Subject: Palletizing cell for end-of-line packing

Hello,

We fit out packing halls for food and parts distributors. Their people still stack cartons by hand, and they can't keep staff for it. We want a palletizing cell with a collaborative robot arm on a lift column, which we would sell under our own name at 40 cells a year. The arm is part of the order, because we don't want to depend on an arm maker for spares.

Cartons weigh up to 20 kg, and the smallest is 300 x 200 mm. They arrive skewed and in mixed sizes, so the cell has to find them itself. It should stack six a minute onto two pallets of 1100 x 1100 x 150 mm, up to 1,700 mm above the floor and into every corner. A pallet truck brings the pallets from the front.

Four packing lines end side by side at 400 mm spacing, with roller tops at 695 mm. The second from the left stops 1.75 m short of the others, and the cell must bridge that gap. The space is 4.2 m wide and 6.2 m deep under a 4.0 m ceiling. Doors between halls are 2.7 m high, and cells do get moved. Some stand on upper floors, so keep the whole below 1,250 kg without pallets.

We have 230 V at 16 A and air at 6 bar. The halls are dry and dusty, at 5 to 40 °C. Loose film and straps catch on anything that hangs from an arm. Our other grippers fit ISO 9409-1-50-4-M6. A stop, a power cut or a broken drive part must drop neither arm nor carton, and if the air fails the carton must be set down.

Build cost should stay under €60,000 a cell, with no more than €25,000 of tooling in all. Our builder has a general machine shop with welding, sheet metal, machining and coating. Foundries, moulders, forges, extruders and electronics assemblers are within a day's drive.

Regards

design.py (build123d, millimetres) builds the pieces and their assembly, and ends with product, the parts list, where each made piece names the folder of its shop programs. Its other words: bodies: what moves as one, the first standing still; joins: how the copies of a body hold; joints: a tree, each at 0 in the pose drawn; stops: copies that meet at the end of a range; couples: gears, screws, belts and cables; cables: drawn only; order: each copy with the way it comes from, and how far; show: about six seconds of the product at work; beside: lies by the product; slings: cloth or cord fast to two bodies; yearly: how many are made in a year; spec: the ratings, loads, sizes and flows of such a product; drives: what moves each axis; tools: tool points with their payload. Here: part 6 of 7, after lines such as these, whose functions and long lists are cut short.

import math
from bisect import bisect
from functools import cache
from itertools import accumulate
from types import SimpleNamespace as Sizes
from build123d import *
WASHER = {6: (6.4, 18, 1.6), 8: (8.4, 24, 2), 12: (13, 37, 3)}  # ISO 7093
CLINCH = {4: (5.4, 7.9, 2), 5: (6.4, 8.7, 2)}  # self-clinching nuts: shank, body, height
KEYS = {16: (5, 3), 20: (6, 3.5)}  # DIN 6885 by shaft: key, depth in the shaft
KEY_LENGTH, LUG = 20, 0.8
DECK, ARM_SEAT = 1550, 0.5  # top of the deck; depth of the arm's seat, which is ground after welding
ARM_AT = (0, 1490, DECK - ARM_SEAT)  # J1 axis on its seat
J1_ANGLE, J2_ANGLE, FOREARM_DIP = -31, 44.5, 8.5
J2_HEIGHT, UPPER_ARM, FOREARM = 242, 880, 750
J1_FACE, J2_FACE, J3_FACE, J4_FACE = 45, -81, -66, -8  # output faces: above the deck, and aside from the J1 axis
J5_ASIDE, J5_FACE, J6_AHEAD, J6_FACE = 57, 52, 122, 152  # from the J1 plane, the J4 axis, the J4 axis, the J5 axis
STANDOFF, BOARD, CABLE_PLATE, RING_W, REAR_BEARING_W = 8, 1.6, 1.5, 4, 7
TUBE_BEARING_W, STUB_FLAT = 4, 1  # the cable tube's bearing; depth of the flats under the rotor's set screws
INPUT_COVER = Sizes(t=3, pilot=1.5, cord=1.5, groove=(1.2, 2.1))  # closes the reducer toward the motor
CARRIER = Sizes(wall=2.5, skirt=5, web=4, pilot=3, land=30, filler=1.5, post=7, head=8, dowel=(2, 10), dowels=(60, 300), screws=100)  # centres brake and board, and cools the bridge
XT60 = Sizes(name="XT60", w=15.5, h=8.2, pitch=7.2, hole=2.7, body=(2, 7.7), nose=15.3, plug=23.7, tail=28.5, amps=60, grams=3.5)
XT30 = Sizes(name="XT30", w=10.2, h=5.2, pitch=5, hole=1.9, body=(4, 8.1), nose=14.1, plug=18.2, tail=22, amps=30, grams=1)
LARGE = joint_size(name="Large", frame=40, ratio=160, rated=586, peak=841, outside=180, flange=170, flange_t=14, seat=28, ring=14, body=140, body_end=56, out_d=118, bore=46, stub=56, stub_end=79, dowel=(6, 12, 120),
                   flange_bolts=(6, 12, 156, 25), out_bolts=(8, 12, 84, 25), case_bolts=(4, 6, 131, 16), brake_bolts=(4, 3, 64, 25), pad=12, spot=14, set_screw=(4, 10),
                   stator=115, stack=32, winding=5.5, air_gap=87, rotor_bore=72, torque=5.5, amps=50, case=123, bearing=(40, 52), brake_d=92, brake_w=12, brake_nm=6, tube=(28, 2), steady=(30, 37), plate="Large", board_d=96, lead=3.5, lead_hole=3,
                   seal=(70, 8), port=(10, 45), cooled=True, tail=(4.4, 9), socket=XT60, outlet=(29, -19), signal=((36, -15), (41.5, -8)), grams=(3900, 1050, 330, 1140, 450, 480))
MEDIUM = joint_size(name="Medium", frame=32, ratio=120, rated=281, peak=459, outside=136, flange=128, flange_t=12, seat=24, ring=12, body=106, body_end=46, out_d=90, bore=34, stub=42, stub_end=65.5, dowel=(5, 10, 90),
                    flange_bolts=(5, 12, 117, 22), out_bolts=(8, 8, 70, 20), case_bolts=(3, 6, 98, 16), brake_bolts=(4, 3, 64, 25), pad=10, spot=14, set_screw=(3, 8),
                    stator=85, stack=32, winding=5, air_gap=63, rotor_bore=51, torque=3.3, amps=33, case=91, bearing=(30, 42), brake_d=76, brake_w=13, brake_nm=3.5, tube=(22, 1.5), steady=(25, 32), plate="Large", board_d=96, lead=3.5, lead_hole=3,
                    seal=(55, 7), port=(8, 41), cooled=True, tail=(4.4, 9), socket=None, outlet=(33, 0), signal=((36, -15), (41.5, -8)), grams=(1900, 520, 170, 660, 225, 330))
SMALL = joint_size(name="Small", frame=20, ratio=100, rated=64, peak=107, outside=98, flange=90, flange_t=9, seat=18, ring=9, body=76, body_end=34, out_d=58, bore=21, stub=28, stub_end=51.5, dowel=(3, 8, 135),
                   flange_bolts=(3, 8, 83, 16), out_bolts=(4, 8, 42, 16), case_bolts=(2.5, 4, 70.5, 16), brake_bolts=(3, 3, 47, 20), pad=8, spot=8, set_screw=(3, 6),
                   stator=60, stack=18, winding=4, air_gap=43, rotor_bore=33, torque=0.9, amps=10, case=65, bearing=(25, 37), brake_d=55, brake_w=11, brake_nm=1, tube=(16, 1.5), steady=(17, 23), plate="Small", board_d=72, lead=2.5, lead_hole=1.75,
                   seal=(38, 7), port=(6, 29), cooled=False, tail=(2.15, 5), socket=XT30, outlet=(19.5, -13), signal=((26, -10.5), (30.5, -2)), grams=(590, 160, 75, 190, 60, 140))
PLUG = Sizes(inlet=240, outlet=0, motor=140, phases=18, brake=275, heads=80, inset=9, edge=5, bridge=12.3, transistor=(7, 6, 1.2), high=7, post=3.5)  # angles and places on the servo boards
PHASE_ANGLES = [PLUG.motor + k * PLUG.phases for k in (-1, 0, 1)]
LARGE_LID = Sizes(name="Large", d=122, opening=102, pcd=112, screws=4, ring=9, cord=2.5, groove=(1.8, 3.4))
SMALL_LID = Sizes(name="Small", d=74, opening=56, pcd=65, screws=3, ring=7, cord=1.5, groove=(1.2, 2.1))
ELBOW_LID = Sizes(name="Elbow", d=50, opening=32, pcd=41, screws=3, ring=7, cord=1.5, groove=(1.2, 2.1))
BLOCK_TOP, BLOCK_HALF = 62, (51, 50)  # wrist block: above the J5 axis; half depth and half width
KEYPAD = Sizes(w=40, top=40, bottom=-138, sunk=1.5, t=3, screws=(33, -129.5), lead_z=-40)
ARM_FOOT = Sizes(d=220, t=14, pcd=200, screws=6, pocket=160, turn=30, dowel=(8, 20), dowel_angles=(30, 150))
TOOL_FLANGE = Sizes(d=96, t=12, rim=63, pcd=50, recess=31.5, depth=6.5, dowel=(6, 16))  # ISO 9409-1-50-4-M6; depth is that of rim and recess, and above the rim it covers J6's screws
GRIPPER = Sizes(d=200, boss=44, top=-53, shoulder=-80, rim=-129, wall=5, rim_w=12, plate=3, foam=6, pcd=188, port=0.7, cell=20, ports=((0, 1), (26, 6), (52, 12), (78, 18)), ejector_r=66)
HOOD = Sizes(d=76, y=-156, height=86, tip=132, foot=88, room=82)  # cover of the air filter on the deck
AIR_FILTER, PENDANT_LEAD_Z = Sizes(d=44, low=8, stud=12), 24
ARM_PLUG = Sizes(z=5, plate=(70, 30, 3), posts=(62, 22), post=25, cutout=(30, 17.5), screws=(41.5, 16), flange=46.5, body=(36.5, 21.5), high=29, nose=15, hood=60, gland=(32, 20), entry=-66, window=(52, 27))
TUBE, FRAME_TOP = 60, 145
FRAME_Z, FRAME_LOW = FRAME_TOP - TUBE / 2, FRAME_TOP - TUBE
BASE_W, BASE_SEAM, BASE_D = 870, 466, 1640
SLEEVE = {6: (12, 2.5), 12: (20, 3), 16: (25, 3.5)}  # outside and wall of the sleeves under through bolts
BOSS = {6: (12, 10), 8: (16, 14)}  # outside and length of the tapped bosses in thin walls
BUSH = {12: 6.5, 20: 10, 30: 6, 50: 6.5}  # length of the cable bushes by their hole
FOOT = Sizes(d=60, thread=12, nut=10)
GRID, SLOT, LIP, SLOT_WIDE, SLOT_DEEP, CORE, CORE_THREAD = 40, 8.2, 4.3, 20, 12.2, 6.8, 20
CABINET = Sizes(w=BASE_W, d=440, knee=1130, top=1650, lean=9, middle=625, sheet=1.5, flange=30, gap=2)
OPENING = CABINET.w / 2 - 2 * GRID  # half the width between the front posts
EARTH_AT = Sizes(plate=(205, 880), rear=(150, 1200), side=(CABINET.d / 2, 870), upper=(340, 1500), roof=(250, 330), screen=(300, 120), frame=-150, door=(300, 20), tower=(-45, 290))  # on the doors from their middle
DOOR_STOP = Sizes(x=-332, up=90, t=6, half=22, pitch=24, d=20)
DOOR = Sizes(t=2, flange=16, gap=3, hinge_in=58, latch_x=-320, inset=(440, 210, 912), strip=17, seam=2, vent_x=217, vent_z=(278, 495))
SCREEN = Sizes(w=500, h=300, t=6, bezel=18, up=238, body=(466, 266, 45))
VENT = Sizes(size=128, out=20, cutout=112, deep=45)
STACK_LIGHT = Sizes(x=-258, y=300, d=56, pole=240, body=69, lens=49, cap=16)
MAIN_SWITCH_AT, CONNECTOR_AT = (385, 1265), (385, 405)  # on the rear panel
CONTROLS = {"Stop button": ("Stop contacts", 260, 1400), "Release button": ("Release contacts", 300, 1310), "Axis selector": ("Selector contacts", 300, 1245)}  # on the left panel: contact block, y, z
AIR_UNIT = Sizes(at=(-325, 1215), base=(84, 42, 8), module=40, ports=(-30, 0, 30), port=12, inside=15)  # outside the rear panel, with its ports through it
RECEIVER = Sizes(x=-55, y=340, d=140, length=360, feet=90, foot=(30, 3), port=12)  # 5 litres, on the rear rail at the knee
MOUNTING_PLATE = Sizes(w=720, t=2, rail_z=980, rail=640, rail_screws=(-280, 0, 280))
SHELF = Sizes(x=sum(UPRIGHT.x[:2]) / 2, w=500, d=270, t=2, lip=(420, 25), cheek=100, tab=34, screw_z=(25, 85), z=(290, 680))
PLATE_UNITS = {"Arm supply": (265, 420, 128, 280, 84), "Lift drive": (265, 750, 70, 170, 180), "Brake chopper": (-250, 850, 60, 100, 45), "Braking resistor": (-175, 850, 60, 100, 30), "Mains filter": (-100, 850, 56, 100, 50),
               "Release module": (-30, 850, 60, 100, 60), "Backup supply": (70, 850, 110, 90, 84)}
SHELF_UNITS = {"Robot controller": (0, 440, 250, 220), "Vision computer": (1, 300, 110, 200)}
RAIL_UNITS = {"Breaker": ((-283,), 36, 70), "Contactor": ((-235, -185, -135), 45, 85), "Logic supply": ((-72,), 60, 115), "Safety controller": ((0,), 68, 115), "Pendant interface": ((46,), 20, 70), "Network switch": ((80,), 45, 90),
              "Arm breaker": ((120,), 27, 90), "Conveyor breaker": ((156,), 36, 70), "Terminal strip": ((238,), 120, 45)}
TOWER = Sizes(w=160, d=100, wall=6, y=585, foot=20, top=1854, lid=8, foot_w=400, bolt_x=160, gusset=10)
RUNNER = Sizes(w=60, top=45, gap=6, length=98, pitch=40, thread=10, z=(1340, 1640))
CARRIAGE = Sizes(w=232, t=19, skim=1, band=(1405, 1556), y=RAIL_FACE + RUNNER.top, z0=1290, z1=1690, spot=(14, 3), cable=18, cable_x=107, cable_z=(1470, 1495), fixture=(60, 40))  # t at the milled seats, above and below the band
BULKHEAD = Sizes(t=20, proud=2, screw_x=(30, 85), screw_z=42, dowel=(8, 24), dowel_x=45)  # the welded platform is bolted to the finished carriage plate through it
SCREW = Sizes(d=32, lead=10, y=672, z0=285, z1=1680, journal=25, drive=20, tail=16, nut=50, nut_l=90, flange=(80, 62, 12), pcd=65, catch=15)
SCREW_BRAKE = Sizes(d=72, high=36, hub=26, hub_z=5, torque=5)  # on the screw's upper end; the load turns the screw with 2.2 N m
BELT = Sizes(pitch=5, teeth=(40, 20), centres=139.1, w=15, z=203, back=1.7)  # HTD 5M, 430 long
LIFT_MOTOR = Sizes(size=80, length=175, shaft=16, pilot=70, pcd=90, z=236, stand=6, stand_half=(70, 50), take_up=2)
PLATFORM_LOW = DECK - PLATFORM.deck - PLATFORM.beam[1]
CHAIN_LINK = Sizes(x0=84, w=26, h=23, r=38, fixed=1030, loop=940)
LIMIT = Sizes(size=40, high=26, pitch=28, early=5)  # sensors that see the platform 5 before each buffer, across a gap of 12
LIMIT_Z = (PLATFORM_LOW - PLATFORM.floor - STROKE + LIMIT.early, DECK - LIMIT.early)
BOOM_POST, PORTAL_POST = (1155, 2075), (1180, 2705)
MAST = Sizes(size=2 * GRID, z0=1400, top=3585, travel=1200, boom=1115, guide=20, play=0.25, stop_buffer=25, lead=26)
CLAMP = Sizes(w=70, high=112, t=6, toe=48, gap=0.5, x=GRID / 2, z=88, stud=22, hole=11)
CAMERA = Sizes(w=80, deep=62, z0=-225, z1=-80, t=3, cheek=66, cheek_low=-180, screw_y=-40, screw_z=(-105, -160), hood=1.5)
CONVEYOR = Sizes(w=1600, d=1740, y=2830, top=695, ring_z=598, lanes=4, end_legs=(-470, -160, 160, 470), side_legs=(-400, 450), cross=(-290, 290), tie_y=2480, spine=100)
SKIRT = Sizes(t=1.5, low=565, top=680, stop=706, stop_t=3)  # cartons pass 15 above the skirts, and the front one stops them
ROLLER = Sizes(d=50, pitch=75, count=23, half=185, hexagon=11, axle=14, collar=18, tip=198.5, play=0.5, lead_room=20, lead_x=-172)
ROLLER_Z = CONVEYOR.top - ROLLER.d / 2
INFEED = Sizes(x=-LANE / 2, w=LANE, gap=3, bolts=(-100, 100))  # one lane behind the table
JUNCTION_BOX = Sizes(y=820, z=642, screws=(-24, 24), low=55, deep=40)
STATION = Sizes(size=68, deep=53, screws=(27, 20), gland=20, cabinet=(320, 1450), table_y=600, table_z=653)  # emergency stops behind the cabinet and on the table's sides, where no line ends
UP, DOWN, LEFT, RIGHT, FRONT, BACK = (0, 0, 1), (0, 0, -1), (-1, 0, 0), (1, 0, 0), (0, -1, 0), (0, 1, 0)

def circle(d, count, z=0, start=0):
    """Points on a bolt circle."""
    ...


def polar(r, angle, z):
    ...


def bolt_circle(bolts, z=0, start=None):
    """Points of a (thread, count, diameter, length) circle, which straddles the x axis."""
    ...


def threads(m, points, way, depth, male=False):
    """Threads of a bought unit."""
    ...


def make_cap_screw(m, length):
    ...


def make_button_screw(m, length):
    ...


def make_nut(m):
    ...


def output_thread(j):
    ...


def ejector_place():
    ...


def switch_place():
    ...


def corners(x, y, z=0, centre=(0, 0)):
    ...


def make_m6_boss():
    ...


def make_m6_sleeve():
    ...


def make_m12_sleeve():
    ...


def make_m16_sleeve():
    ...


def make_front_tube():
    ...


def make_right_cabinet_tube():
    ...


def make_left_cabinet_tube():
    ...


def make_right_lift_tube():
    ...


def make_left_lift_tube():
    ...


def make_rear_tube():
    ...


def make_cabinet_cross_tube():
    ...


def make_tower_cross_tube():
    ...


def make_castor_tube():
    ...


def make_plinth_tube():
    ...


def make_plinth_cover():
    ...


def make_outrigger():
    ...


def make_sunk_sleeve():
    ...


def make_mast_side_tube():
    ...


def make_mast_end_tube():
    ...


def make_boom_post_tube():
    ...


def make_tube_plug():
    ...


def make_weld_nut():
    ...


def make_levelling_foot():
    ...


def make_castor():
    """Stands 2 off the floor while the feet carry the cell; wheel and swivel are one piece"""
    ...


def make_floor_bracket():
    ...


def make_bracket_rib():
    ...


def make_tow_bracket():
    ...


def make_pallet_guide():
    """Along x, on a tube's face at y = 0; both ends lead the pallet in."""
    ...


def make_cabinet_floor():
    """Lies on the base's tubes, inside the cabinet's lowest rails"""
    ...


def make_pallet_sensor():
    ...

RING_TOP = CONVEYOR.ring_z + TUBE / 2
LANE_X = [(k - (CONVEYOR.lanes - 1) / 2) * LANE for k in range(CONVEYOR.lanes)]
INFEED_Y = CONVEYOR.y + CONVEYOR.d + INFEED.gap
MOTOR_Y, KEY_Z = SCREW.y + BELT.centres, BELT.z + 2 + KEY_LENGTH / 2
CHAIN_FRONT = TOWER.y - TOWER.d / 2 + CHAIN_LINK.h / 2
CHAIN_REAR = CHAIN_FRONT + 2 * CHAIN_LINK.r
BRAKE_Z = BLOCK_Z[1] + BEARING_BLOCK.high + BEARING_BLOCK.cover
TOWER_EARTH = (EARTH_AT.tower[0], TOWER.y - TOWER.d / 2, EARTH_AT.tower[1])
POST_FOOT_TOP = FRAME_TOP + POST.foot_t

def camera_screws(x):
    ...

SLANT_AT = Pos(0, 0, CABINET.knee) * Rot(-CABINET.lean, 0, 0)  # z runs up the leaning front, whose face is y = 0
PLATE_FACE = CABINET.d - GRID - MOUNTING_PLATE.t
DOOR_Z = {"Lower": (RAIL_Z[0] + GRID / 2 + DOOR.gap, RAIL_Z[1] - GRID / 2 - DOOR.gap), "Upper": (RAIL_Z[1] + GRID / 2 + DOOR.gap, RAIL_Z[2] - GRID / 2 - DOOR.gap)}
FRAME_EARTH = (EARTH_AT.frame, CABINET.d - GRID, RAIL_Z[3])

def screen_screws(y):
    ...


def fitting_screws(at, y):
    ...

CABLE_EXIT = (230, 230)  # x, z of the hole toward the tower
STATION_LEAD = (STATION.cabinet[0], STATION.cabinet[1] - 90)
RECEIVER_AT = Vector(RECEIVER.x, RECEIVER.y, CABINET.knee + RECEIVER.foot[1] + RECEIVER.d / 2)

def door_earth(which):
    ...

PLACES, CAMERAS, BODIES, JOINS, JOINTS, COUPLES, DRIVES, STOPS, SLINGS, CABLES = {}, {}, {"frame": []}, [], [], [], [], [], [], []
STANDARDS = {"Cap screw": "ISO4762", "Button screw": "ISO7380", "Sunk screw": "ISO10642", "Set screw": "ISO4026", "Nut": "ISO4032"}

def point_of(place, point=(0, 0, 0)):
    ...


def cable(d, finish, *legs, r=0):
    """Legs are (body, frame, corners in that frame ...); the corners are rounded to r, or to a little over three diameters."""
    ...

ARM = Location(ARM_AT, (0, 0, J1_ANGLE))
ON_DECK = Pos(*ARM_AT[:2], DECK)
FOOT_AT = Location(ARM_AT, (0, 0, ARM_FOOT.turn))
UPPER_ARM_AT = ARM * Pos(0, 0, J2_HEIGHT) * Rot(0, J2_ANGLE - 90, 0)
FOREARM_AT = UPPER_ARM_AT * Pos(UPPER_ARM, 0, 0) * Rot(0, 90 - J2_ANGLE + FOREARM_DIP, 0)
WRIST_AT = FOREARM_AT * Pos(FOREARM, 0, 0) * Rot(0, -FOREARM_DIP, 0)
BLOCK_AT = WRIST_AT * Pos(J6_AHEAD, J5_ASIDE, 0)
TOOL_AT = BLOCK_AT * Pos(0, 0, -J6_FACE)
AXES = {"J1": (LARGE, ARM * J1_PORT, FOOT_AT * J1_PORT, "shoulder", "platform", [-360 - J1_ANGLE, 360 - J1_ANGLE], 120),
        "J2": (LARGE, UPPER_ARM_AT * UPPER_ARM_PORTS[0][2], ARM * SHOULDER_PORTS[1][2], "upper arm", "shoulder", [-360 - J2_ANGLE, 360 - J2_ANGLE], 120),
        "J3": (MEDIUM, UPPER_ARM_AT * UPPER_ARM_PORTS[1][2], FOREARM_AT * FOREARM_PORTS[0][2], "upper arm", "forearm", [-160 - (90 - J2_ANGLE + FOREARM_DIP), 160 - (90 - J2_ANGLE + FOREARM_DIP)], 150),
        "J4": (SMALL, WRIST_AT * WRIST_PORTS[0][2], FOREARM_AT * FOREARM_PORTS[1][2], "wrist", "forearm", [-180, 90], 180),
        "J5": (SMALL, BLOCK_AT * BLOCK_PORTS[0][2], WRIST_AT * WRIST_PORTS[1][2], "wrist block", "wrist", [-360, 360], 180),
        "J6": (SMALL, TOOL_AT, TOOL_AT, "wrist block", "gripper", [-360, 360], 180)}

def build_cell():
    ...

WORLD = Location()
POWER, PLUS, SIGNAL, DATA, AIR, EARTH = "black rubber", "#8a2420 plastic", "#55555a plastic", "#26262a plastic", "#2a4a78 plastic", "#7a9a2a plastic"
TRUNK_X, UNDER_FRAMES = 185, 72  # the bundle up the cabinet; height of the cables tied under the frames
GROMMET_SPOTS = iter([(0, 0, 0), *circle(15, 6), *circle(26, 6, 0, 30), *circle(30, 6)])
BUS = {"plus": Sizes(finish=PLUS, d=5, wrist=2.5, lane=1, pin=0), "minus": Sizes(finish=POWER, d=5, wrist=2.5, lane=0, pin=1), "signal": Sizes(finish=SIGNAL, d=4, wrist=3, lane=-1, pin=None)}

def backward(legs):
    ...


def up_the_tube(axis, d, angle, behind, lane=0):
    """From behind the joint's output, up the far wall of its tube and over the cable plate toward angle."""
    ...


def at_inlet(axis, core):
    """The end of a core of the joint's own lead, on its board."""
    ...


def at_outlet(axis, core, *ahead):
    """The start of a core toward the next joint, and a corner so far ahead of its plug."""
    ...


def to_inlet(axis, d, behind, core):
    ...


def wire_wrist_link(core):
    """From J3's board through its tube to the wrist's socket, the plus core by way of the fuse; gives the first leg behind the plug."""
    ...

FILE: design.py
def wire_arm():
    """The bus goes from the base's connector from board to board; gives the last legs of the cables that come from the cabinet."""
    for j, at, _, housed, *_ in AXES.values():
        r, rim = j.brake_d / 2 + j.lead / 2, j.board_d / 2 - PLUG.edge
        for angle in PHASE_ANGLES:
            cable(j.lead - 0.5, POWER, (housed, at, polar(r, angle, j.stack1), polar(r, angle, j.brake1 + 1), polar(rim, angle, j.board0)))
        cable(2, SIGNAL, (housed, at, polar(j.brake_d / 2 + 1, PLUG.brake, j.brake0 + 3), polar(j.brake_d / 2 + 1, PLUG.brake, j.brake1 + 1), polar(rim, PLUG.brake, j.board0)))
    upper, fore, wrist, head = ("upper arm", UPPER_ARM_AT), ("forearm", FOREARM_AT), ("wrist", WRIST_AT), ("wrist block", BLOCK_AT)
    to_base, beside = J1_FACE - ARM_PLUG.z - ARM_PLUG.plate[2], 39  # from J1's face down to the connector; the way between J4's cartridge and J5's pad
    for core in BUS.values():
        k, d, thin, out = core.lane, core.d, core.wrist, -1 if core.pin is None else core.pin
        cable(d, core.finish, *to_inlet("J1", d, to_base, core))
        cable(d, core.finish, *at_outlet("J1", core, 32), ("shoulder", ARM, (20 - 6 * out, 42, J2_HEIGHT)), *to_inlet("J2", d, 70, core))
        cable(d, core.finish, *at_outlet("J2", core, 12 + 5 * out), (*upper, (54, -218, 27 + 6 * out), (86, -204, 27 + 6 * out), (200, -160, 10 + 6 * out), (UPPER_ARM - 150, -185, -24 - 6 * out), (UPPER_ARM - 65, -194, -29 - 6 * out)),
              *at_inlet("J3", core))
        cable(thin, core.finish, wire_wrist_link(core), (*fore, (120, -26, 6 + 3 * k), (FOREARM - 80, -38, 6 + 3 * k)), *to_inlet("J4", thin, 28, core))
        over_the_rim = [*at_outlet("J4", core), (*wrist, (40, 93, 3))] if core.pin is None else [*at_outlet("J4", core, 9 + 3 * out), (*wrist, (37, 89, -17 - 3 * out))]
        cable(thin, core.finish, *over_the_rim, (*wrist, (beside, 75, -4 - 6 * out)), *to_inlet("J5", thin, J5_FACE - beside, core))
        cable(thin, core.finish, *at_outlet("J5", core, 12 + out), (*head, (24, 21 + 2 * out, -46 + 3 * out), (-2 - 3 * out, -12, -41)), *at_inlet("J6", core))
    signal = BUS["signal"]
    for y in (-1.2, 1.2):
        cable(2, SIGNAL, *at_outlet("J6", signal), (*head, (36, y - 6, KEYPAD.lead_z), (BLOCK_HALF[0] - KEYPAD.sunk, y - 6, KEYPAD.lead_z)))
    valves, window = ("gripper", TOOL_AT * ejector_place()), -GRIPPER.top - 12
    for turn, dz in ((-45, -1.4), (45, 1.4)):
        cable(2.5, SIGNAL, *at_outlet("J6", signal), *backward(up_the_tube("J6", 2.5, turn, window + dz)), ("gripper", TOOL_AT, (2.5, 24, -window - dz)), (*valves, (-24, -8, 13 - dz), (-13, -8, 13 - dz)))
    for dz in (-1.2, 1.2):
        cable(2, SIGNAL, (*valves, (-13, 14, 13 + dz), (-30, 20, 13 + dz)), ("gripper", TOOL_AT, polar(40, 154, dz - 62), polar(44, 210, dz - 62)), ("gripper", TOOL_AT * switch_place(), (0, 0, 12 + dz)))
    cable(4, AIR, ("platform", ARM, (8, -4, J1_FACE - to_base), (8, -4, 60)), ("shoulder", ARM, (8, -4, J2_HEIGHT)), *up_the_tube("J2", 4, -85, 50),
          (*upper, (10, -217.5, -44), (26, -217, -60), (66, -200, -45), (200, -160, -4), (UPPER_ARM - 150, -170, -4), (UPPER_ARM - 50, -200, 18)), *backward(up_the_tube("J3", 4, 160, 40)), (*fore, (120, -26, -6), (FOREARM - 80, -38, -6)),
          *up_the_tube("J4", 4, 0, 28), (*wrist, (beside, 98.1, 0), (beside, 80, 2)), *up_the_tube("J5", 4, 0, J5_FACE - beside), (*head, (36.1, 0, -45.9)), *backward(up_the_tube("J6", 4, 0, window)),
          ("gripper", TOOL_AT, (-2.5, 24, -window)), (*valves, (-24, 2, 13), (-13, 2, 13)))
    for x in (-2, 2):  # the pendant's stop and supply cores, and its data pairs
        cable(4, SIGNAL, ("platform", FOOT_AT, (x, -14, J1_FACE - to_base), (x, -16, PENDANT_LEAD_Z - 2), (x, -60, PENDANT_LEAD_Z - 2), (x, -76, PENDANT_LEAD_Z), (x, -92, PENDANT_LEAD_Z)))
    platform, gland = ("platform", Pos(ARM_AT)), -ARM_PLUG.body[1] - ARM_PLUG.gland[1]

    def into_hood(x, z):
        return [(*platform, (x, HOOD.y + 55, ARM_PLUG.entry + z), (x, gland, ARM_PLUG.entry + z))]

    cable(4, AIR, ("platform", ON_DECK, (0, HOOD.y + 9, AIR_FILTER.low), (0, HOOD.y + 9, ARM_PLUG.entry + 7)), *into_hood(0, 7))
    return {"Arm plus": into_hood(-7, 0), "Arm minus": into_hood(-3, -6), "Arm signal": into_hood(4, -6), "Pendant lead": into_hood(5, 1),
            "Air filter": [("platform", ON_DECK, (0, HOOD.y - 9, -56), (0, HOOD.y - 9, AIR_FILTER.low))]}


def through_grommet(*then):
    """Out of the cabinet's back, and on through the corners that follow."""
    dx, dz, _ = next(GROMMET_SPOTS)
    x, z = CABLE_EXIT[0] + dx, CABLE_EXIT[1] + dz
    return [("frame", WORLD, (x, 300, z), (x, CABINET.d + 28, z), *[tuple(own if v is None else v for v, own in zip(p, (x, CABINET.d + 28, z))) for p in then])]


def up_the_lift(dx, dy, z):
    """Up inside the tower, round the drag chain and past carriage plate and bulkhead at height z."""
    x, front, rear, low = CHAIN_LINK.x0 + CHAIN_LINK.w / 2 + dx, CHAIN_FRONT + dy, CHAIN_REAR - dy, CHAIN_LINK.loop - CHAIN_LINK.r + CHAIN_LINK.h / 2 + dy
    side, bend = CHAIN_LINK.fixed + 90 + dy, 0.586 * (CHAIN_LINK.r - dy)
    return [*through_grommet((dx, None, 240 + dy), (dx, TOWER.y + dx, 240 + dy), (30, TOWER.y + dx, side), (x, TOWER.y + dx, side), (x, front, side - 50), (x, front, low + bend), (x, front + bend, low), (x, rear - bend, low), (x, rear, low + bend)),
            ("platform", WORLD, (x, rear, PLATFORM_LOW + 5), (CARRIAGE.cable_x, rear, z), (CARRIAGE.cable_x, CARRIAGE.y + 80, z), (dx, ARM_AT[1] - 300, z))]


def under_the_frames(s, lane, *then):
    x, y = s * (80 + lane), BASE_D + TUBE + 20 + lane
    return through_grommet((None, None, UNDER_FRAMES), (x, None, UNDER_FRAMES), (x, y, UNDER_FRAMES), (then[0][0], y, UNDER_FRAMES), *then)


def to_camera(s, lane, post, slide, camera_at):
    """Up the post's axis it is a spiral lead, 22 across, that draws back through the shoe into the mast's hollow as the mast comes down; it is drawn straight"""
    x, y, beam = s * post[0], post[1], MAST.top - GRID
    inside = point_of(camera_at, (0, GRID, -GRID))
    return [*under_the_frames(s, lane, (x, y, UNDER_FRAMES), (x, y, POST_FOOT_TOP + 15)),
            (slide, WORLD, (x, y, MAST.z0 + 450), (x, y, beam), inside), (slide, camera_at, (0, -GRID, -GRID), (0, -GRID, CAMERA.z1))]


def to_lug(x, y, z):
    return (x, y, z - 45), (x, y, z - 18)


def terminals():
    """Where each unit is reached: legs from the cabinet's free room to its terminal, and the width of the terminal."""
    def front(x, y, z, wide=0):
        return [("frame", WORLD, (x, y, z))], wide

    found = {name: front(x, PLATE_FACE - deep - 10, z + 15 - h / 2, w - 24) for name, (x, z, w, h, deep) in PLATE_UNITS.items()}
    found |= {name: front(SHELF.x, PLATE_FACE - SHELF.d / 2 - 16 - deep / 2, SHELF.z[level] + 35, 200) for name, (level, _, _, deep) in SHELF_UNITS.items()}
    for name, (places, w, deep) in RAIL_UNITS.items():
        found |= {f"{name} {k + 1}" if len(places) > 1 else name: front(x, PLATE_FACE - 0.6 * deep, MOUNTING_PLATE.rail_z + 34, w - 12) for k, x in enumerate(places)}
    found |= {name: front(x - 10, CABINET.d + CABINET.sheet, z, 10) for name, (x, z) in (("Main switch", MAIN_SWITCH_AT), ("Supply connector", CONNECTOR_AT))}
    found |= {name: front(AIR_UNIT.at[0] + x, CABINET.d + CABINET.sheet - AIR_UNIT.inside, AIR_UNIT.at[1]) for name, x in zip(("Air outlet", "Air unit lead", "Air inlet"), AIR_UNIT.ports)}
    routes = {name: [("frame", WORLD, (-340, y, z), (CABINET.sheet + 48 - CABINET.w / 2, y, z))] for name, (_, y, z) in CONTROLS.items()}
    routes["Stack light"] = [("frame", WORLD, (STACK_LIGHT.x, STACK_LIGHT.y, 1290), (STACK_LIGHT.x, STACK_LIGHT.y, CABINET.top + CABINET.sheet))]
    for name, s in (("Receiver inlet", -1), ("Receiver outlet", 1)):
        routes[name] = [("frame", Pos(RECEIVER_AT), *[(s * (RECEIVER.length / 2 + RECEIVER.port + out), 0, 0) for out in (45, 0)])]
    inner = CABINET.w / 2 - CABINET.sheet - 3
    for name, (x, y, z) in (("Plate", (EARTH_AT.plate[0], PLATE_FACE - 3, EARTH_AT.plate[1])), ("Rear", (EARTH_AT.rear[0], CABINET.d - 3, EARTH_AT.rear[1])), ("Right", (inner, *EARTH_AT.side)), ("Left", (-inner, *EARTH_AT.side)),
                            ("Upper right", (inner, *EARTH_AT.upper)), ("Upper left", (-inner, *EARTH_AT.upper)), ("Frame", (FRAME_EARTH[0], FRAME_EARTH[1] - 3, FRAME_EARTH[2]))):
        routes[f"{name} earth"] = [("frame", WORLD, (0.95 * x, y - 25, z - 60), *to_lug(x, y, z))]
    x, y = EARTH_AT.roof
    routes["Roof earth"] = [("frame", WORLD, (x, y - 60, CABINET.top - 60), (x, y - 45, CABINET.top - 3), (x, y - 18, CABINET.top - 3))]
    x, z = EARTH_AT.screen
    routes["Screen earth"] = [("frame", SLANT_AT, (x, 100, z - 60), *to_lug(x, CABINET.sheet + 3, z))]
    gland, under_gland = STATION.size / 2 + STATION.gland, (STATION_LEAD[0], CABINET.d + CABINET.sheet + STATION.deep / 2, STATION_LEAD[1])
    routes["Cabinet station"] = [("frame", WORLD, (STATION_LEAD[0], 350, STATION_LEAD[1]), under_gland, (*under_gland[:2], STATION.cabinet[1] - gland))]
    for which in DOOR_Z:  # with a loop at the hinges
        x, _, z = door_earth(which)
        routes[f"{which} door earth"] = [("frame", WORLD, (OPENING - 10, 110, z - 20)), (f"{which.lower()} door", WORLD, (x + 20, 40, z - 60), *to_lug(x, DOOR.t + 3, z))]
    x, y, z = TOWER_EARTH
    routes["Tower earth"] = through_grommet((x, None, None), (x, y - 3, None), (x, y - 3, z - 18))
    for name, x in (("Screen power", 60), ("Screen data", 100)):
        routes[name] = [("frame", SLANT_AT, (x, 100, 40), (x, 100, SCREEN.up - 100), (x, SCREEN.body[2], SCREEN.up - 100))]
    for k, z in enumerate(DOOR.vent_z):  # with a loop at the hinges
        routes[f"Fan {k + 1}"] = [("frame", WORLD, (OPENING - 20, 130, z + 90)), ("lower door", WORLD, (OPENING - 30, 70, z + 40), (DOOR.vent_x + 46, 70, z + 40), (DOOR.vent_x + 46, VENT.deep, z + 40))]
    ends, (low, high) = wire_arm(), CARRIAGE.cable_z
    for name, lane in (("Arm plus", (-7.8, 0, low + 5)), ("Arm minus", (-2.6, 0, low)), ("Arm signal", (8.2, -2, low - 4.7)), ("Air filter", (3.2, -2, high - 2.5)), ("Pendant lead", (5.5, 4, high + 3.7))):
        routes[name] = up_the_lift(*lane) + ends[name]
    plug_y, plug_z = MOTOR_Y + LIFT_MOTOR.size / 2 + 12, LIFT_MOTOR.z + LIFT_MOTOR.length - 70
    for name, x, z in (("Lift motor", 7, 262), ("Lift encoder", -7, 250)):
        routes[name] = through_grommet((None, plug_y, z), (x, plug_y, z), (x, plug_y, plug_z))
    for k, z in enumerate(LIMIT_Z):
        x, y = -TOWER.w / 2 - 8, TOWER.y - LIMIT.size / 2
        routes[f"Limit switch {k + 1}"] = through_grommet((x, None, None), (x, y - 18 - 8 * k, None), (x, y - 18 - 8 * k, z), (x, y, z))
    x, y, z = -TOWER.w / 2 - 14, TOWER.y - LIMIT.size / 2 - 26, BRAKE_Z + SCREW_BRAKE.high
    routes["Screw brake"] = through_grommet((x, None, None), (x, y, None), (x, y, z + 30), (x, SCREW.y, z + 30), (-30, SCREW.y, z + 30), (-30, SCREW.y, z))
    eye = (BASE_SEAM + BASE_D) / 2
    for s, hand in ((1, "Right"), (-1, "Left")):
        routes[f"{hand} pallet sensor"] = through_grommet((None, None, UNDER_FRAMES), (s * 370, CABINET.d + 160, UNDER_FRAMES), (s * 370, eye, UNDER_FRAMES), (s * (BASE_W / 2 + 12), eye, UNDER_FRAMES), (s * (BASE_W / 2 + 12), eye, FRAME_Z - 10))
        routes[f"{hand} camera"] = to_camera(s, 0, BOOM_POST, f"{hand.lower()} mast", CAMERAS[f"{hand.lower()} mast"])
    routes["Portal camera"] = to_camera(1, 10, PORTAL_POST, "portal", CAMERAS["portal"])
    x, y, z = CONVEYOR.w / 2 + SKIRT.t + JUNCTION_BOX.deep / 2, CONVEYOR.y + JUNCTION_BOX.y, JUNCTION_BOX.z - JUNCTION_BOX.low
    over, under = RING_TOP + 8, SKIRT.low - 10
    for k, (lane, middle, way) in enumerate([*((dx, CONVEYOR.y, 1) for dx in LANE_X), (INFEED.x, INFEED_Y, -1)]):  # the motor rollers' leads
        collar, drop, row = lane + ROLLER.lead_x, middle + way * 700, k // 3
        entry, riser, low = y - 32 + 8 * (k % 3), x - 8 + 12 * row, under - 7 * row
        cable(5, POWER, ("frame", WORLD, (collar, middle, ROLLER_Z - ROLLER.collar / 2), (collar, middle, over), (collar + 60, middle + way * 40, over), (collar + 60, drop, over), (collar + 60, drop, low),
                         (collar + 60, entry, low), (riser, entry, low), (riser, entry, z)))
    for name, lane, dy in (("Conveyor power", 20, 14), ("Conveyor bus", 30, 26)):
        routes[name] = under_the_frames(1, lane, (x + lane - 20, y + dy, UNDER_FRAMES), (x + lane - 20, y + dy, z))
    x, y, z = CONVEYOR.w / 2 + SKIRT.t + STATION.deep / 2, CONVEYOR.y + STATION.table_y, STATION.table_z - gland
    routes["Table stations"] = under_the_frames(1, 40, (x - 14, y + 4, UNDER_FRAMES), (x - 14, y + 4, under - 40), (x, y + 4, under), (x, y + 4, z))
    cable(4, SIGNAL, ("frame", WORLD, (x, y - 4, z), (x, y - 4, under - 6), (-x, y - 4, under - 6), (-x, y - 4, z)))
    return found | {name: (legs, 0) for name, legs in routes.items()}


def wire_cell():
    ends, wires = terminals(), [(d, finish, a, b) for d, finish, a, *others in WIRING for b in others]
    for k, (d, finish, *pair) in enumerate(wires):
        sides = []
        for name in pair:
            (body_, frame, first, *rest), *legs = ends[name][0]
            users = [i for i, wire in enumerate(wires) if name in wire]
            sides.append([(body_, frame, Vector(first) + Vector(ends[name][1] * ((users.index(k) + 0.5) / len(users) - 0.5), 0), *rest), *legs])
        a, b = (Vector(point_of(side[0][1], side[0][2])) for side in sides)
        y, x = max(min(a.Y - 30, b.Y - 30, 262) - 9 * (k % 4), 80), TRUNK_X + 6 * (k % 3 - 1)
        x = next((end.X for end in (a, b) if -9 < end.X - TRUNK_X < 35), x)
        trunk = [(x, y, a.Z), (x, y, b.Z)] * (abs(a.Z - b.Z) > GRID)
        cable(d, finish, *backward(sides[0]), ("frame", WORLD, (a.X, y, a.Z), *trunk, (b.X, y, b.Z)), *sides[1])


# Diameter, sheath, from, to ...; the arm's 48 V runs in single cores, and each other cable holds all cores of its circuit
WIRING = [(8, POWER, "Main switch", "Supply connector", "Breaker"), (8, POWER, "Mains filter", "Breaker", "Terminal strip"),
          (4, EARTH, "Terminal strip", *(f"{name} earth" for name in ("Plate", "Rear", "Right", "Left", "Upper right", "Upper left", "Roof", "Screen", "Frame", "Lower door", "Upper door", "Tower"))),
          (7, POWER, "Terminal strip", "Arm supply", "Lift drive", "Logic supply"), (5, PLUS, "Arm breaker", "Arm supply", "Contactor 1"), (5, POWER, "Contactor 1", "Arm supply"),
          (5, PLUS, "Contactor 2", "Contactor 1", "Brake chopper", "Arm plus"), (5, POWER, "Contactor 2", "Contactor 1", "Brake chopper", "Arm minus"),
          (7, POWER, "Conveyor breaker", "Arm supply", "Contactor 3"), (7, POWER, "Contactor 3", "Conveyor power"),
          (7, POWER, "Lift drive", "Lift motor", "Braking resistor"), (6, SIGNAL, "Lift drive", "Lift encoder"), (4, SIGNAL, "Lift drive", "Limit switch 1", "Limit switch 2", "Screw brake"),
          (5, SIGNAL, "Logic supply", "Safety controller", "Network switch", "Robot controller", "Vision computer", "Lift drive", "Screen power", "Fan 1", "Fan 2", "Pendant interface", "Backup supply"),
          (4, SIGNAL, "Safety controller", "Stop button", "Cabinet station", "Table stations", "Contactor 1", "Contactor 2", "Contactor 3", "Lift drive", "Pendant interface"), (6, SIGNAL, "Pendant interface", "Pendant lead"),
          (4, SIGNAL, "Release module", "Backup supply", "Release button", "Axis selector", "Arm signal", "Lift drive", "Air unit lead"),
          (4, SIGNAL, "Robot controller", "Safety controller", "Release module", "Conveyor bus", "Stack light", "Right pallet sensor", "Left pallet sensor"), (5, DATA, "Robot controller", "Lift drive", "Screen data"),
          (6, DATA, "Network switch", "Robot controller", "Vision computer", "Right camera", "Left camera", "Portal camera", "Pendant interface"),
          (6, AIR, "Supply connector", "Air inlet"), (6, AIR, "Air outlet", "Receiver inlet"), (6, AIR, "Receiver outlet", "Air filter")]


# ---------------------------------------------------------------- materials, finishes and bought units
ARM_GREY, FRAME_GREY, PANEL_GREY, PROFILE_GREY = "#4a4a4c paint", "#38383a paint", "#2e2e30 paint", "#48484a anodised aluminium"
PIECES = {}


def made(material, finish, *names):
    for name in names:
        PIECES[name] = {"folder": name.lower().replace(" ", "_").replace("-", "_"), "material": material, "finish": finish}


def bought(name, what, material, finish, grams, **more):
    PIECES[name] = {"bought": what, "material": material, "finish": finish, "grams": grams, **more}


made("aluminium A356", ARM_GREY, "Shoulder", "Upper arm", "Forearm", "Wrist housing", "Wrist block")
made("aluminium 6061-T6", ARM_GREY, "Large lid", "Small lid", "Elbow lid")
made("aluminium 6061-T6", "#707072 anodised aluminium", "Arm base", "Filter hood", "Tool flange")
made("aluminium 6061-T6", "polished aluminium", "Gripper stem", "Gripper body")
made("aluminium 5052-H32", "aluminium", "Suction plate", "Large cable plate", "Small cable plate")
made("foam", "black foam", "Suction foam")
made("FR4", "green", "Large servo board", "Medium servo board", "Small servo board")
for j in (LARGE, MEDIUM, SMALL):
    gear = f"strain wave reducer, open hollow-shaft high-torque unit {j.frame} with crossed roller bearing and lip seal, {j.ratio} to 1, {j.rated} N m average, {j.peak} N m peak"
    motor = f"frameless torque motor {j.stator} x {j.stack}, 48 V, {j.torque} N m, {j.amps} A peak, 3200 rpm"
    bearing = f"thin section bearing {j.bearing[0]} x {j.bearing[1]} x {REAR_BEARING_W}, sealed"
    brake = f"hollow spring-applied brake {j.brake_nm} N m, 24 V"
    bought(f"{j.name} reducer housing", gear, "alloy steel", "grey steel", j.grams[0], threads=threads(j.case_bolts[0], bolt_circle(j.case_bolts, j.back), DOWN, 10))
    bought(f"{j.name} reducer output", gear, "bearing steel", "bright steel", j.grams[1], threads=threads(j.out_bolts[0], bolt_circle(j.out_bolts), UP, output_thread(j)))
    bought(f"{j.name} wave generator", gear, "alloy steel", "bright steel", j.grams[2])
    bought(f"{j.name} stator", motor, "laminated silicon steel and copper", "copper", j.grams[3])
    bought(f"{j.name} rotor", motor, "steel ring with neodymium magnets", "nickel", j.grams[4])
    bought(f"{j.name} bearing inner ring", bearing, "bearing steel", "bright steel", j.bearing[0] // 3)
    bought(f"{j.name} bearing outer ring", bearing, "bearing steel", "bright steel", j.bearing[0] // 2)
    steady = f"thin section bearing {j.steady[0]} x {j.steady[1]} x {TUBE_BEARING_W}, sealed"
    bought(f"{j.name} tube bearing inner ring", steady, "bearing steel", "bright steel", j.steady[0] // 8)
    bought(f"{j.name} tube bearing outer ring", steady, "bearing steel", "bright steel", j.steady[1] // 8)
    bought(f"{j.name} brake", brake, "steel and copper", "zinc steel", j.grams[5], threads=threads(3, bolt_circle(j.brake_bolts, j.brake1), DOWN, 6))
    bought(f"{j.name} brake hub", brake, "steel", "blackened steel", j.bearing[0])
    bought(f"{j.name} motor encoder ring", f"magnetic encoder ring {j.motor_ring}, incremental", "steel and bonded ferrite", "black", j.bearing[0] // 2)
    bought(f"{j.name} output encoder ring", f"magnetic encoder ring {j.output_ring}, absolute 19 bit", "steel and bonded ferrite", "black", j.tube[0] // 3)
    made("steel C45", "blackened steel", f"{j.name} rotor shaft")
    made("aluminium 6061-T6", "aluminium", f"{j.name} motor case", f"{j.name} cable tube", f"{j.name} input cover", f"{j.name} board carrier")
    bought(f"{j.name} shaft seal", "rotary shaft seal {} x {} x {}, type A, fkm".format(j.stub, *j.seal), "rubber FKM", "black rubber", j.seal[0] // 4)
    PIECES[f"{j.name} cover O-ring"] = {"bought": f"ORING {j.stator - 2 * INPUT_COVER.cord:g}x{INPUT_COVER.cord}", "finish": "black rubber"}
    if j.cooled:
        bought(f"{j.name} gap filler", "two-part thermal gap filler, 4 W/m K, insulating, 1 ml", "silicone", "#7a8fb0 plastic", 3)
for x in (XT60, XT30):
    for half in ("socket", "plug"):
        bought(f"{x.name} {half}", f"keyed connector pair {x.name}, angled board socket and cable plug, {x.amps} A peak", "PA6", "#d8a820 plastic", x.grams)

for half in ("socket", "plug"):
    bought(f"Wrist {half}", "keyed and latched in-line connector pair, 2 poles of 23 A and 5 signal poles, with self-adhesive base", "PA6", "black plastic", 5)
bought("Fuse holder", "in-line holder with blade fuse 58 V 15 A, with self-adhesive base", "PA6", "black plastic", 12)
for piece, grams in (("Arm connector", 190), ("Arm plug", 260)):
    bought(piece, "modular heavy-duty connector pair 10 B, bulkhead housing and hood with levers: 2 poles of 70 A, 25 signal poles, 1 air contact with shut-off", "aluminium", "#8a8a8c paint", grams)
bought("Connector post", f"hexagon standoff M4 x {ARM_PLUG.post}, male and female", "mild steel", "zinc steel", 7, threads=threads(4, [(0, 0, 0)], DOWN, 7, True) + threads(4, [(0, 0, ARM_PLUG.post)], DOWN, 8))
for size in (LARGE_LID, SMALL_LID, ELBOW_LID):
    PIECES[f"{size.name} O-ring"] = {"bought": f"ORING {size.opening - 2 * size.cord:g}x{size.cord}", "finish": "black rubber"}
PIECES["Dowel pin"] = {"bought": "ISO2338 {}x{}".format(*TOOL_FLANGE.dowel), "finish": "bright steel"}
PIECES["Foot dowel"] = {"bought": "ISO2338 {}x{}".format(*ARM_FOOT.dowel), "finish": "bright steel"}
PIECES["Board dowel"] = {"bought": "ISO2338 {}x{}".format(*CARRIER.dowel), "finish": "bright steel"}
PIECES["Carriage dowel"] = {"bought": "ISO2338 {}x{}".format(*BULKHEAD.dowel), "finish": "bright steel"}
for piece, (d, length, *_) in (*((f"{j.name} dowel", j.dowel) for j in (LARGE, MEDIUM, SMALL)), ("Carriage diamond pin", BULKHEAD.dowel), ("Foot diamond pin", ARM_FOOT.dowel)):
    bought(piece, f"diamond locating pin {d} x {length}, hardened and ground, shank m6", "tool steel", "bright steel", round(0.005 * d ** 2 * length, 1))
bought("Encoder head", "magnetic encoder read head for boards, 3.3 V", "plastic", "black plastic", 1)
bought("Standoff", f"hexagon standoff M3 x {STANDOFF}, male and female", "brass", "brass", 1.5, threads=threads(3, [(0, 0, 0)], DOWN, 5, True) + threads(3, [(0, 0, STANDOFF)], DOWN, 6))
bought("Keypad", "keypad with display, status lamp and gasket, CAN, 24 V 1 W", "PC", "#77777c plastic", 25)
for piece, grams in (("Pendant socket", 120), ("Bridging plug", 30)):
    bought(piece, "surface socket for the teach pendant, 17 poles, with latching bridging plug for the stop circuit", "zinc", "#8a8a8c paint", grams)
bought("Ejector", "two-stage vacuum ejector, 85 l/min from 45 l/min of air at 4 to 6 bar, with base seal, non-return valve, normally open supply valve and normally closed release valve, CAN with 120 ohm terminator, 24 V 3 W", "aluminium", "black plastic", 95)
bought("Air filter", "compressed air filter, 6 bar, with M10 stud", "aluminium", "black plastic", 150, threads=threads(10, [(0, 0, HOOD.room)], UP, AIR_FILTER.stud, True))
bought("Vacuum switch", "vacuum switch M10 with face seal, 24 V", "brass", "nickel", 35, threads=threads(10, [(0, 0, 0)], DOWN, GRIPPER.wall, True))
bought("Gripper cover", "sewn cover 198 x 81 on a plastic hoop, with zip, hook-and-loop hem and five eyelets", "coated fabric", "#2c2c2e fabric", 80, flexible=True)

made("mild steel S235", FRAME_GREY, "Front tube", "Right cabinet tube", "Left cabinet tube", "Right lift tube", "Left lift tube", "Rear tube", "Cabinet cross tube", "Tower cross tube", "Castor tube", "Plinth tube",
     "Outrigger", "Mast side tube", "Mast end tube", "Boom post tube", "Portal post tube", "Frame spacer", "Floor bracket", "Bracket rib", "Tow bracket", "Pallet guide", "Sunk sleeve", *(f"M{m} sleeve" for m in SLEEVE), *(f"M{m} boss" for m in BOSS))
made("mild steel S235", "#505052 paint", "Conveyor end tube", "Conveyor tie tube", "Infeed end tube", "Infeed tie tube", "Conveyor foot tube", "Conveyor side tube", "Conveyor leg", "Conveyor spine",
     "Conveyor cross tube", "Lane bar", "Axle seat", "End skirt", "Rear skirt", "Infeed skirt", "Side skirt", "Box skirt", "Stop skirt")
made("mild steel S235", PANEL_GREY, "Tower", "Tower foot", "Tower gusset", "Tower lid", "Bellows cap", "Rail bar", "Motor stand", "Block pad", "Carriage plate", "Bulkhead", "Deck", "Deck rib", "Deck cross rib", "Platform floor", "Platform beam")
made("mild steel S235", FRAME_GREY, "Post", "Post foot", "Post gusset", "Post collar", "Post cap", "Pulley cheek", "Pulley disc", "Clamp bracket", "Winch pad")
made("mild steel S235", "zinc steel", "Long nut bar", "Short nut bar", "Knee strap", "Door stop", "Pulley bush", "Axle cap", "Connector plate")
made("steel DC01", PANEL_GREY, "Platform band", "Platform front", "Hand hole cover", "Tray", "Right belt guard", "Left belt guard", "Plinth cover", "Cabinet floor", "Lower side panel", "Upper right panel", "Upper left panel", "Roof", "Rear panel", "Upper door", "Lower door", "Door inset", "Inset strip", "Inset frame")
made("steel DC01", "#48484a paint", "Screen panel")
made("galvanised steel DX51D", "zinc steel", "Mounting plate", "Shelf")
made("aluminium 6061-T6", "aluminium", "Fixed bearing block", "Floating bearing block", "Ball nut bracket")
made("aluminium 5052-H32", "aluminium", "Bearing cover")
made("aluminium 5052-H32", PROFILE_GREY, "Corner plate", "Camera bracket", "Camera hood")
made("aluminium 6063-T6", PROFILE_GREY, "Mast", "Boom", "Crossbeam")
made("aluminium 6063-T6", "#323234 anodised aluminium", "Front post", "Leaning post", "Rear post", "Front rail", "Rear rail", "Upright", "Side rail", "Top rail")
made("acetal (POM)", "black plastic", "Mast guide", "Mast shoe", "Clamp pad", "Rope pulley")

for m, (_, outside, t) in WASHER.items():
    bought(f"M{m} washer", f"large washer ISO7093 M{m}, {outside} x {t}", "mild steel", "zinc steel", round(0.0055 * outside ** 2 * t, 1))
for m in CLINCH:
    PIECES[f"Clinch nut M{m}"] = {"bought": f"CLINCH M{m}", "finish": "zinc steel"}
PIECES["Earth stud"] = {"bought": "STUD M5x12", "finish": "zinc steel"}
bought("Earth lug", "ring terminal M5 for 2.5 mm2", "copper", "tin", 1.5)
bought("Frame earth lug", "ring terminal M6 for 2.5 mm2", "copper", "tin", 2)
for d, length in BUSH.items():
    bought(f"Cable bush {d}", f"push-in cable grommet for a {d} hole, {length} long", "rubber EPDM", "black rubber", round(0.007 * d * (length + 3), 1))
for piece, shaft in (("Motor key", LIFT_MOTOR.shaft), ("Screw key", SCREW.drive)):
    bought(piece, "parallel key DIN 6885 A {0} x {0} x {1}".format(KEYS[shaft][0], KEY_LENGTH), "steel C45", "bright steel", round(0.15 * KEYS[shaft][0] ** 2, 1))
bought("Door buffer", "rubber buffer 20 x 38 with M6 stud", "rubber NR", "black rubber", 18, threads=threads(6, [(0, 0, 0)], DOWN, DOOR_STOP.t, True))
bought("Weld nut", "DIN 929 weld nut M12", "mild steel S235", FRAME_GREY, 14, threads=threads(12, [(0, 0, 0)], UP, FOOT.nut))
bought("Levelling foot", "machine foot with ball joint, base 60, stem M12 x 72, 500 kg", "mild steel", "zinc steel", 190, threads=threads(12, [(0, 0, 33)], UP, 72, True))
bought("Castor", "swivel castor with M12 stem, polyurethane wheel 58, 150 kg", "mild steel", "#202020 paint", 420, threads=threads(12, [(0, 0, FRAME_LOW - FOOT.nut)], UP, 22, True))
bought("Tube plug", "tube plug 60 x 60", "HDPE", "black plastic", 18)
bought("Pallet sensor", "photoelectric sensor, 24 V, 300 range", "ABS", "black plastic", 20)
bought("Pallet", "plastic pallet 1100 x 1100 x 150", "HDPE", "#1f3a32 plastic", 15000, prop=True)
for piece, what, grams in (("Roller", "conveyor roller 50 with ball bearings, two belt grooves and hexagon axle 11", (320, 600)),
                           ("Motor roller", "motor roller 50 with planetary gear 49 to 1 and driver, two belt grooves and hexagon axle 11, CAN, 48 V 35 W, 2.4 N m, 0.37 m/s", (450, 1550))):
    bought(f"{piece} axle", what, "mild steel", "zinc steel", grams[0])
    bought(piece, what, "galvanised steel", "#8c8c8e paint", grams[1])
bought("Round belt", "endless round belt 6, 250 long", "rubber, polyurethane 80 A", "black rubber", 9, flexible=True)
for piece, finish, grams in (("Stop station", "#d8a820 plastic", 150), ("Stop station head", "#c0281e plastic", 40)):
    bought(piece, "emergency stop station 68 x 68 with 40 head and two opening contacts, 24 V", "PC", finish, grams)
bought("Junction box", "junction box 80 x 90 with terminals and 120 ohm CAN terminator", "ABS", "#505052 plastic", 130)
bought("Guide rail", "profile rail and carriage 30, standard, 1300 long, 38.7 kN", "bearing steel", "ground steel", 5800)
bought("Guide block", "profile rail and carriage 30, standard, 1300 long, 38.7 kN", "bearing steel", "ground steel", 880, threads=threads(8, corners(RUNNER.pitch / 2, RUNNER.pitch / 2, RUNNER.top), DOWN, RUNNER.thread))
bought("End buffer", "polyurethane end buffer 40 x 44 x 30 with steel sleeve", "polyurethane", "#b8862c plastic", 60)
bought("Ball screw", "ball screw and nut 32 x 10, thread 1395 long, 47.1 kN", "bearing steel", "bright steel", 8400, threads=[{"male": True, "d": SCREW.journal, "pitch": 1.5, "from": [0, 0, SCREW.z0 - 46], "to": [0, 0, SCREW.z0 - 30]}])
bought("Ball nut", "ball screw and nut 32 x 10, thread 1395 long, 47.1 kN", "bearing steel", "grey steel", 935)
bought("Safety nut", "safety nut for ball screw 32 x 10, 15 thick, with the ball nut's flange", "steel", "blackened steel", 390)
for piece, grams in (("Screw brake", 820), ("Screw brake hub", 50)):
    bought(piece, f"spring-applied safety brake {SCREW_BRAKE.d}, {SCREW_BRAKE.torque} N m, 24 V 16 W, bore {SCREW.tail} with keyway", "steel and copper", "zinc steel", grams)
bought("Lock nut", "shaft lock nut M25 x 1.5", "steel", "blackened steel", 55, threads=[{"male": False, "d": SCREW.journal, "pitch": 1.5, "from": [0, 0, -12], "to": [0, 0, 0]}])
for piece, what, grams in (("Thrust pair", "matched pair of angular contact bearings 7205, 25 x 52 x 30", 260), ("Floating", "ball bearing 6205, 25 x 52 x 15", 128)):
    bought(f"{piece} inner ring", what, "bearing steel", "bright steel", 0.4 * grams)
    bought(f"{piece} outer ring", what, "bearing steel", "bright steel", 0.6 * grams)
for piece, teeth, bore, grams in (("Screw pulley", BELT.teeth[0], SCREW.drive, 140), ("Motor pulley", BELT.teeth[1], LIFT_MOTOR.shaft, 38)):
    bought(piece, f"timing pulley HTD 5M, {teeth} teeth, 15 mm belt, two flanges, bore {bore}, keyway", "aluminium", "aluminium", grams, threads=threads(5, [(bore / 2, 0, BELT.w + 8)], RIGHT, 7))
bought("Timing belt", "timing belt round-tooth 5 mm, 15 wide, endless, 430 long, 86 teeth", "rubber", "black rubber", 16, flexible=True)
bought("Lift motor", "servo motor 80, 230 V 750 W, 2.39 N m, 3000 rpm, with brake and absolute encoder", "aluminium and steel", "black paint", 3200)
bought("Lift motor shaft", PIECES["Lift motor"]["bought"], "steel", "bright steel", 140)
bought("Limit switch", "inductive proximity sensor 40 x 40 x 26, 24 V, 20 range", "PBT", "#d8a820 plastic", 70)
bought("Drag chain", "drag chain 26 x 23, radius 38, with end brackets", "PA6", "black plastic", 190, flexible=True)
bought("Lower bellows", "pleated way cover 330 x 965, 900 stroke, with zip", "coated fabric", "#2c2c2e fabric", 4200, flexible=True)
bought("Upper bellows", "pleated way cover 360 x 280, 900 stroke", "coated fabric", "#2c2c2e fabric", 1000, flexible=True)
bought("Stop buffer", "rubber buffer 30 x 25 with M8 stud", "rubber NR", "black rubber", 24, threads=threads(8, [(0, 0, 0)], DOWN, 10, True))
bought("Clamp lever", f"clamping lever M8 x {CLAMP.stud}", "zinc", "#38383a paint", 80, threads=threads(8, [(0, 0, 0)], DOWN, CLAMP.stud, True))
bought("Winch frame", "self-locking worm gear hand winch 250 kg, 5 mm rope", "mild steel S235", FRAME_GREY, 2400)
bought("Winch drum", PIECES["Winch frame"]["bought"], "mild steel S235", FRAME_GREY, 1300)
bought("Profile cap", "profile end cap 80 x 80", "PA6", "#48484a plastic", 20)
bought("Camera", "3D stereo camera with projector, 12 W, Ethernet with PoE to IEEE 802.3at", "aluminium", "#58585a paint", 900, threads=threads(4, camera_screws(-CAMERA.w / 2), RIGHT, 8) + threads(4, camera_screws(CAMERA.w / 2), LEFT, 8))
for m in (6, 8):
    bought(f"Slot nut M{m}", f"T-slot nut for profile, slot 8, M{m}, steel", "mild steel", "zinc steel", 13, threads=threads(m, [(0, 0, 1.2)], DOWN, 7.6))
bought("Touch screen", "touch screen 18.5 inch, picture 410 x 230, panel mount for a 468 x 268 cut-out, 24 V 30 W", "aluminium", "#606062 paint", 4200, threads=threads(4, screen_screws(0), FRONT, SCREEN.t - 1))
bought("Screen glass", PIECES["Touch screen"]["bought"], "glass", "#1c1c1e plastic", 600)
bought("Stack light", "stack light 56, three tiers on a pole, 24 V 5 W", "PC", "#4a4a4e plastic", 420, threads=threads(4, circle(48, 3), UP, 7))
for colour, finish in (("Green", "#7fae62 plastic"), ("Amber", "#b8843a plastic"), ("Red", "#a8504c plastic")):
    bought(f"{colour} lens", PIECES["Stack light"]["bought"], "PC", finish, 35)
bought("Cable grommet", "rubber grommet 40 for a 50 hole", "rubber EPDM", "black rubber", 7)
bought("Main switch", "enclosed rotary main switch 230 V 25 A", "PC", "#161616 plastic", 320, threads=threads(4, fitting_screws((0, 0), 0), BACK, 8))
bought("Supply connector", "heavy-duty connector 230 V 16 A with air contact and cord grip", "aluminium", "#222224 paint", 480, threads=threads(4, fitting_screws((0, 0), 0), BACK, 8))
COLLAR_THREAD = {"d": 22, "pitch": 1.5, "from": [0, 0, 0], "to": [0, 0, -16]}
for head, what, finish, switches in (("Stop button", "emergency stop button 40", "#c0281e plastic", "two opening contacts"), ("Release button", "shrouded push button, spring return", "#2a4a78 plastic", "two closing contacts"),
                                     ("Axis selector", "key selector with 8 positions", "black plastic", "a coded switch of 8 positions")):
    bought(head, f"{what}, for a 22 hole", "PA6", finish, 28, threads=[{"male": True, **COLLAR_THREAD}])
    bought(CONTROLS[head][0], f"contact block with {switches}, 24 V", "PA6", "#d8a820 plastic", 55, threads=[{"male": False, **COLLAR_THREAD}])
bought("Air unit", "air service unit G1/4 with bulkhead ports: supply pressure switch, non-return valve, lockable 3/2 shut-off valve, normally closed 3/2 dump valve 24 V 2 W, regulator", "aluminium", "#8a8a8c paint", 950,
       threads=threads(4, fitting_screws((0, 0), 0), BACK, AIR_UNIT.base[2]))
bought("Air receiver", "air receiver 5 l, 10 bar, with feet, drain and push-in fittings", "aluminium", "aluminium", 1900)
for piece in ("Hinge frame leaf", "Hinge door leaf"):
    bought(piece, "profile hinge 62 x 50 with 120 degree stop", "zinc", "#68686a paint", 48)
bought("Latch body", "flush quarter-turn latch with finger recess", "PA6", "#161616 plastic", 48)
bought("Latch tongue", PIECES["Latch body"]["bought"], "zinc", "#161616 paint", 75)
bought("Filter fan", "filter fan 128, 24 V 4 W, 30 m3/h", "ABS", "#3c3c3e plastic", 330)
bought("Bow handle", "bow handle 104", "PA6", "#242426 plastic", 35)
bought("Din rail", "mounting rail 35 x 7.5", "galvanised steel", "zinc steel", 220)
for piece, what, grams in (("Arm supply", "power supply 230 V to 48 V, 3000 W, fan cooled", 4000), ("Brake chopper", "brake chopper 48 V with resistor, 100 W, 2500 W peak", 450),
                           ("Lift drive", "servo amplifier 230 V 750 W with safe torque off and brake output", 1600),
                           ("Braking resistor", "braking resistor 50 ohm 100 W", 350), ("Mains filter", "mains filter 230 V 16 A", 400), ("Robot controller", "robot control computer with two terminated CAN ports and EtherCAT, 24 V 60 W", 9000),
                           ("Vision computer", "vision computer, 24 V 120 W", 4500), ("Breaker", "circuit breaker 230 V 16 A with 30 mA residual current trip, two poles", 220),
                           ("Arm breaker", "electronic circuit breaker 48 V 40 A, 65 A for 5 s", 160), ("Conveyor breaker", "circuit breaker 60 V DC 10 A, two poles", 200), ("Contactor", "contactor 65 A, 400 V AC or 60 V DC, coil 24 V", 380),
                           ("Logic supply", "power supply 230 V to 24 V, 480 W, with electronically fused outputs", 1000), ("Safety controller", "safety controller, eight two-channel inputs, delayed outputs, 24 V", 450),
                           ("Network switch", "PoE Ethernet switch, 8 ports, 4 of them to IEEE 802.3at with 60 W in all, with booster, 24 V 75 W", 550),
                           ("Pendant interface", "interface module: stop circuit, fused 24 V and Ethernet onto one hybrid lead", 70), ("Backup supply", "uninterruptible supply with battery, 24 V 0.8 Ah, 60 W", 1000),
                           ("Release module", "programmable CAN module with 8 inputs and 4 decoupled outputs of 2 A, 24 V 2 W", 220),
                           ("Terminal strip", "terminal blocks with earth terminals", 420)):
    bought(piece, what, "steel and plastic" if piece not in RAIL_UNITS else "PA6", "#b4b6b8 paint" if piece not in RAIL_UNITS else "#c8c8c4 plastic", grams)

CELL, TOOL_POINT = build_cell(), GRIPPER.rim - GRIPPER.plate - GRIPPER.foam
for name in PLACES:
    kind, _, size = name.rpartition(" ")
    if kind in STANDARDS:
        PIECES[name] = {"bought": f"{STANDARDS[kind]} {size}", "finish": "blackened steel"}


def copies(name, piece):
    return [place * piece for place in PLACES[name]]


def pose(lift, bearing, reach, height):
    """The axes that put the gripper's face level at this bearing, reach and height."""
    out, up = reach - J6_AHEAD, height + J6_FACE - TOOL_POINT - DECK - lift - J2_HEIGHT
    span = math.hypot(out, up)
    lean = 90 - math.degrees(math.atan2(up, out) + math.acos((UPPER_ARM ** 2 + span ** 2 - FOREARM ** 2) / (2 * UPPER_ARM * span)))
    elbow = 90 - math.degrees(math.acos((UPPER_ARM ** 2 + FOREARM ** 2 - span ** 2) / (2 * UPPER_ARM * FOREARM)))
    j2, j3 = round(lean - J2_ANGLE, 1), round(elbow + J2_ANGLE - FOREARM_DIP, 1)
    return {"lift": lift, "J1": bearing - J1_ANGLE, "J2": j2, "J3": j3, "J4": round(-j2 - j3, 1)}


if __name__ == "__main__":
    assembly = Compound(children=[
        *copies("Front tube", make_front_tube()),  # Front tube
        *copies("Right cabinet tube", make_right_cabinet_tube()),  # Right cabinet tube
        *copies("Left cabinet tube", make_left_cabinet_tube()),  # Left cabinet tube
        *copies("Right lift tube", make_right_lift_tube()),  # Right lift tube
        *copies("Left lift tube", make_left_lift_tube()),  # Left lift tube
        *copies("Rear tube", make_rear_tube()),  # Rear tube
        *copies("Cabinet cross tube", make_cabinet_cross_tube()),  # Cabinet cross tube
        *copies("Tower cross tube", make_tower_cross_tube()),  # Tower cross tube
        *copies("Castor tube", make_castor_tube()),  # Castor tube
        *copies("Plinth tube", make_plinth_tube()),  # Plinth tube
        *copies("Plinth cover", make_plinth_cover()),  # Plinth cover
        *copies("M6 sleeve", make_m6_sleeve()),  # M6 sleeve
        *copies("M6 boss", make_m6_boss()),  # M6 boss
        *copies("M12 sleeve", make_m12_sleeve()),  # M12 sleeve
        *copies("M16 sleeve", make_m16_sleeve()),  # M16 sleeve
        *copies("Tow bracket", make_tow_bracket()),  # Tow bracket
        *copies("Cabinet floor", make_cabinet_floor()),  # Cabinet floor
        *copies("Pallet guide", make_pallet_guide()),  # Pallet guide
        *copies("Weld nut", make_weld_nut()),  # Weld nut
        *copies("Nut M12", make_nut(12)),  # Nut M12
        *copies("Levelling foot", make_levelling_foot()),  # Levelling foot
        *copies("Castor", make_castor()),  # Castor
        *copies("Floor bracket", make_floor_bracket()),  # Floor bracket
        *copies("Bracket rib", make_bracket_rib()),  # Bracket rib
        *copies("Pallet sensor", make_pallet_sensor()),  # Pallet sensor
        *copies("Button screw M6x12", make_button_screw(6, 12)),  # Button screw M6x12
        *copies("Button screw M6x14", make_button_screw(6, 14)),  # Button screw M6x14
        *copies("Outrigger", make_outrigger()),  # Outrigger
        *copies("Sunk sleeve", make_sunk_sleeve()),  # Sunk sleeve
        *copies("Tube plug", make_tube_plug()),  # Tube plug
        *copies("Cap screw M12x140", make_cap_screw(12, 140)),  # Cap screw M12x140
        *copies("Mast end tube", make_mast_end_tube()),  # Mast end tube
        *copies("Mast side tube", make_mast_side_tube()),  # Mast side tube
        *copies("Boom post tube", make_boom_post_tube()),  # Boom post tube
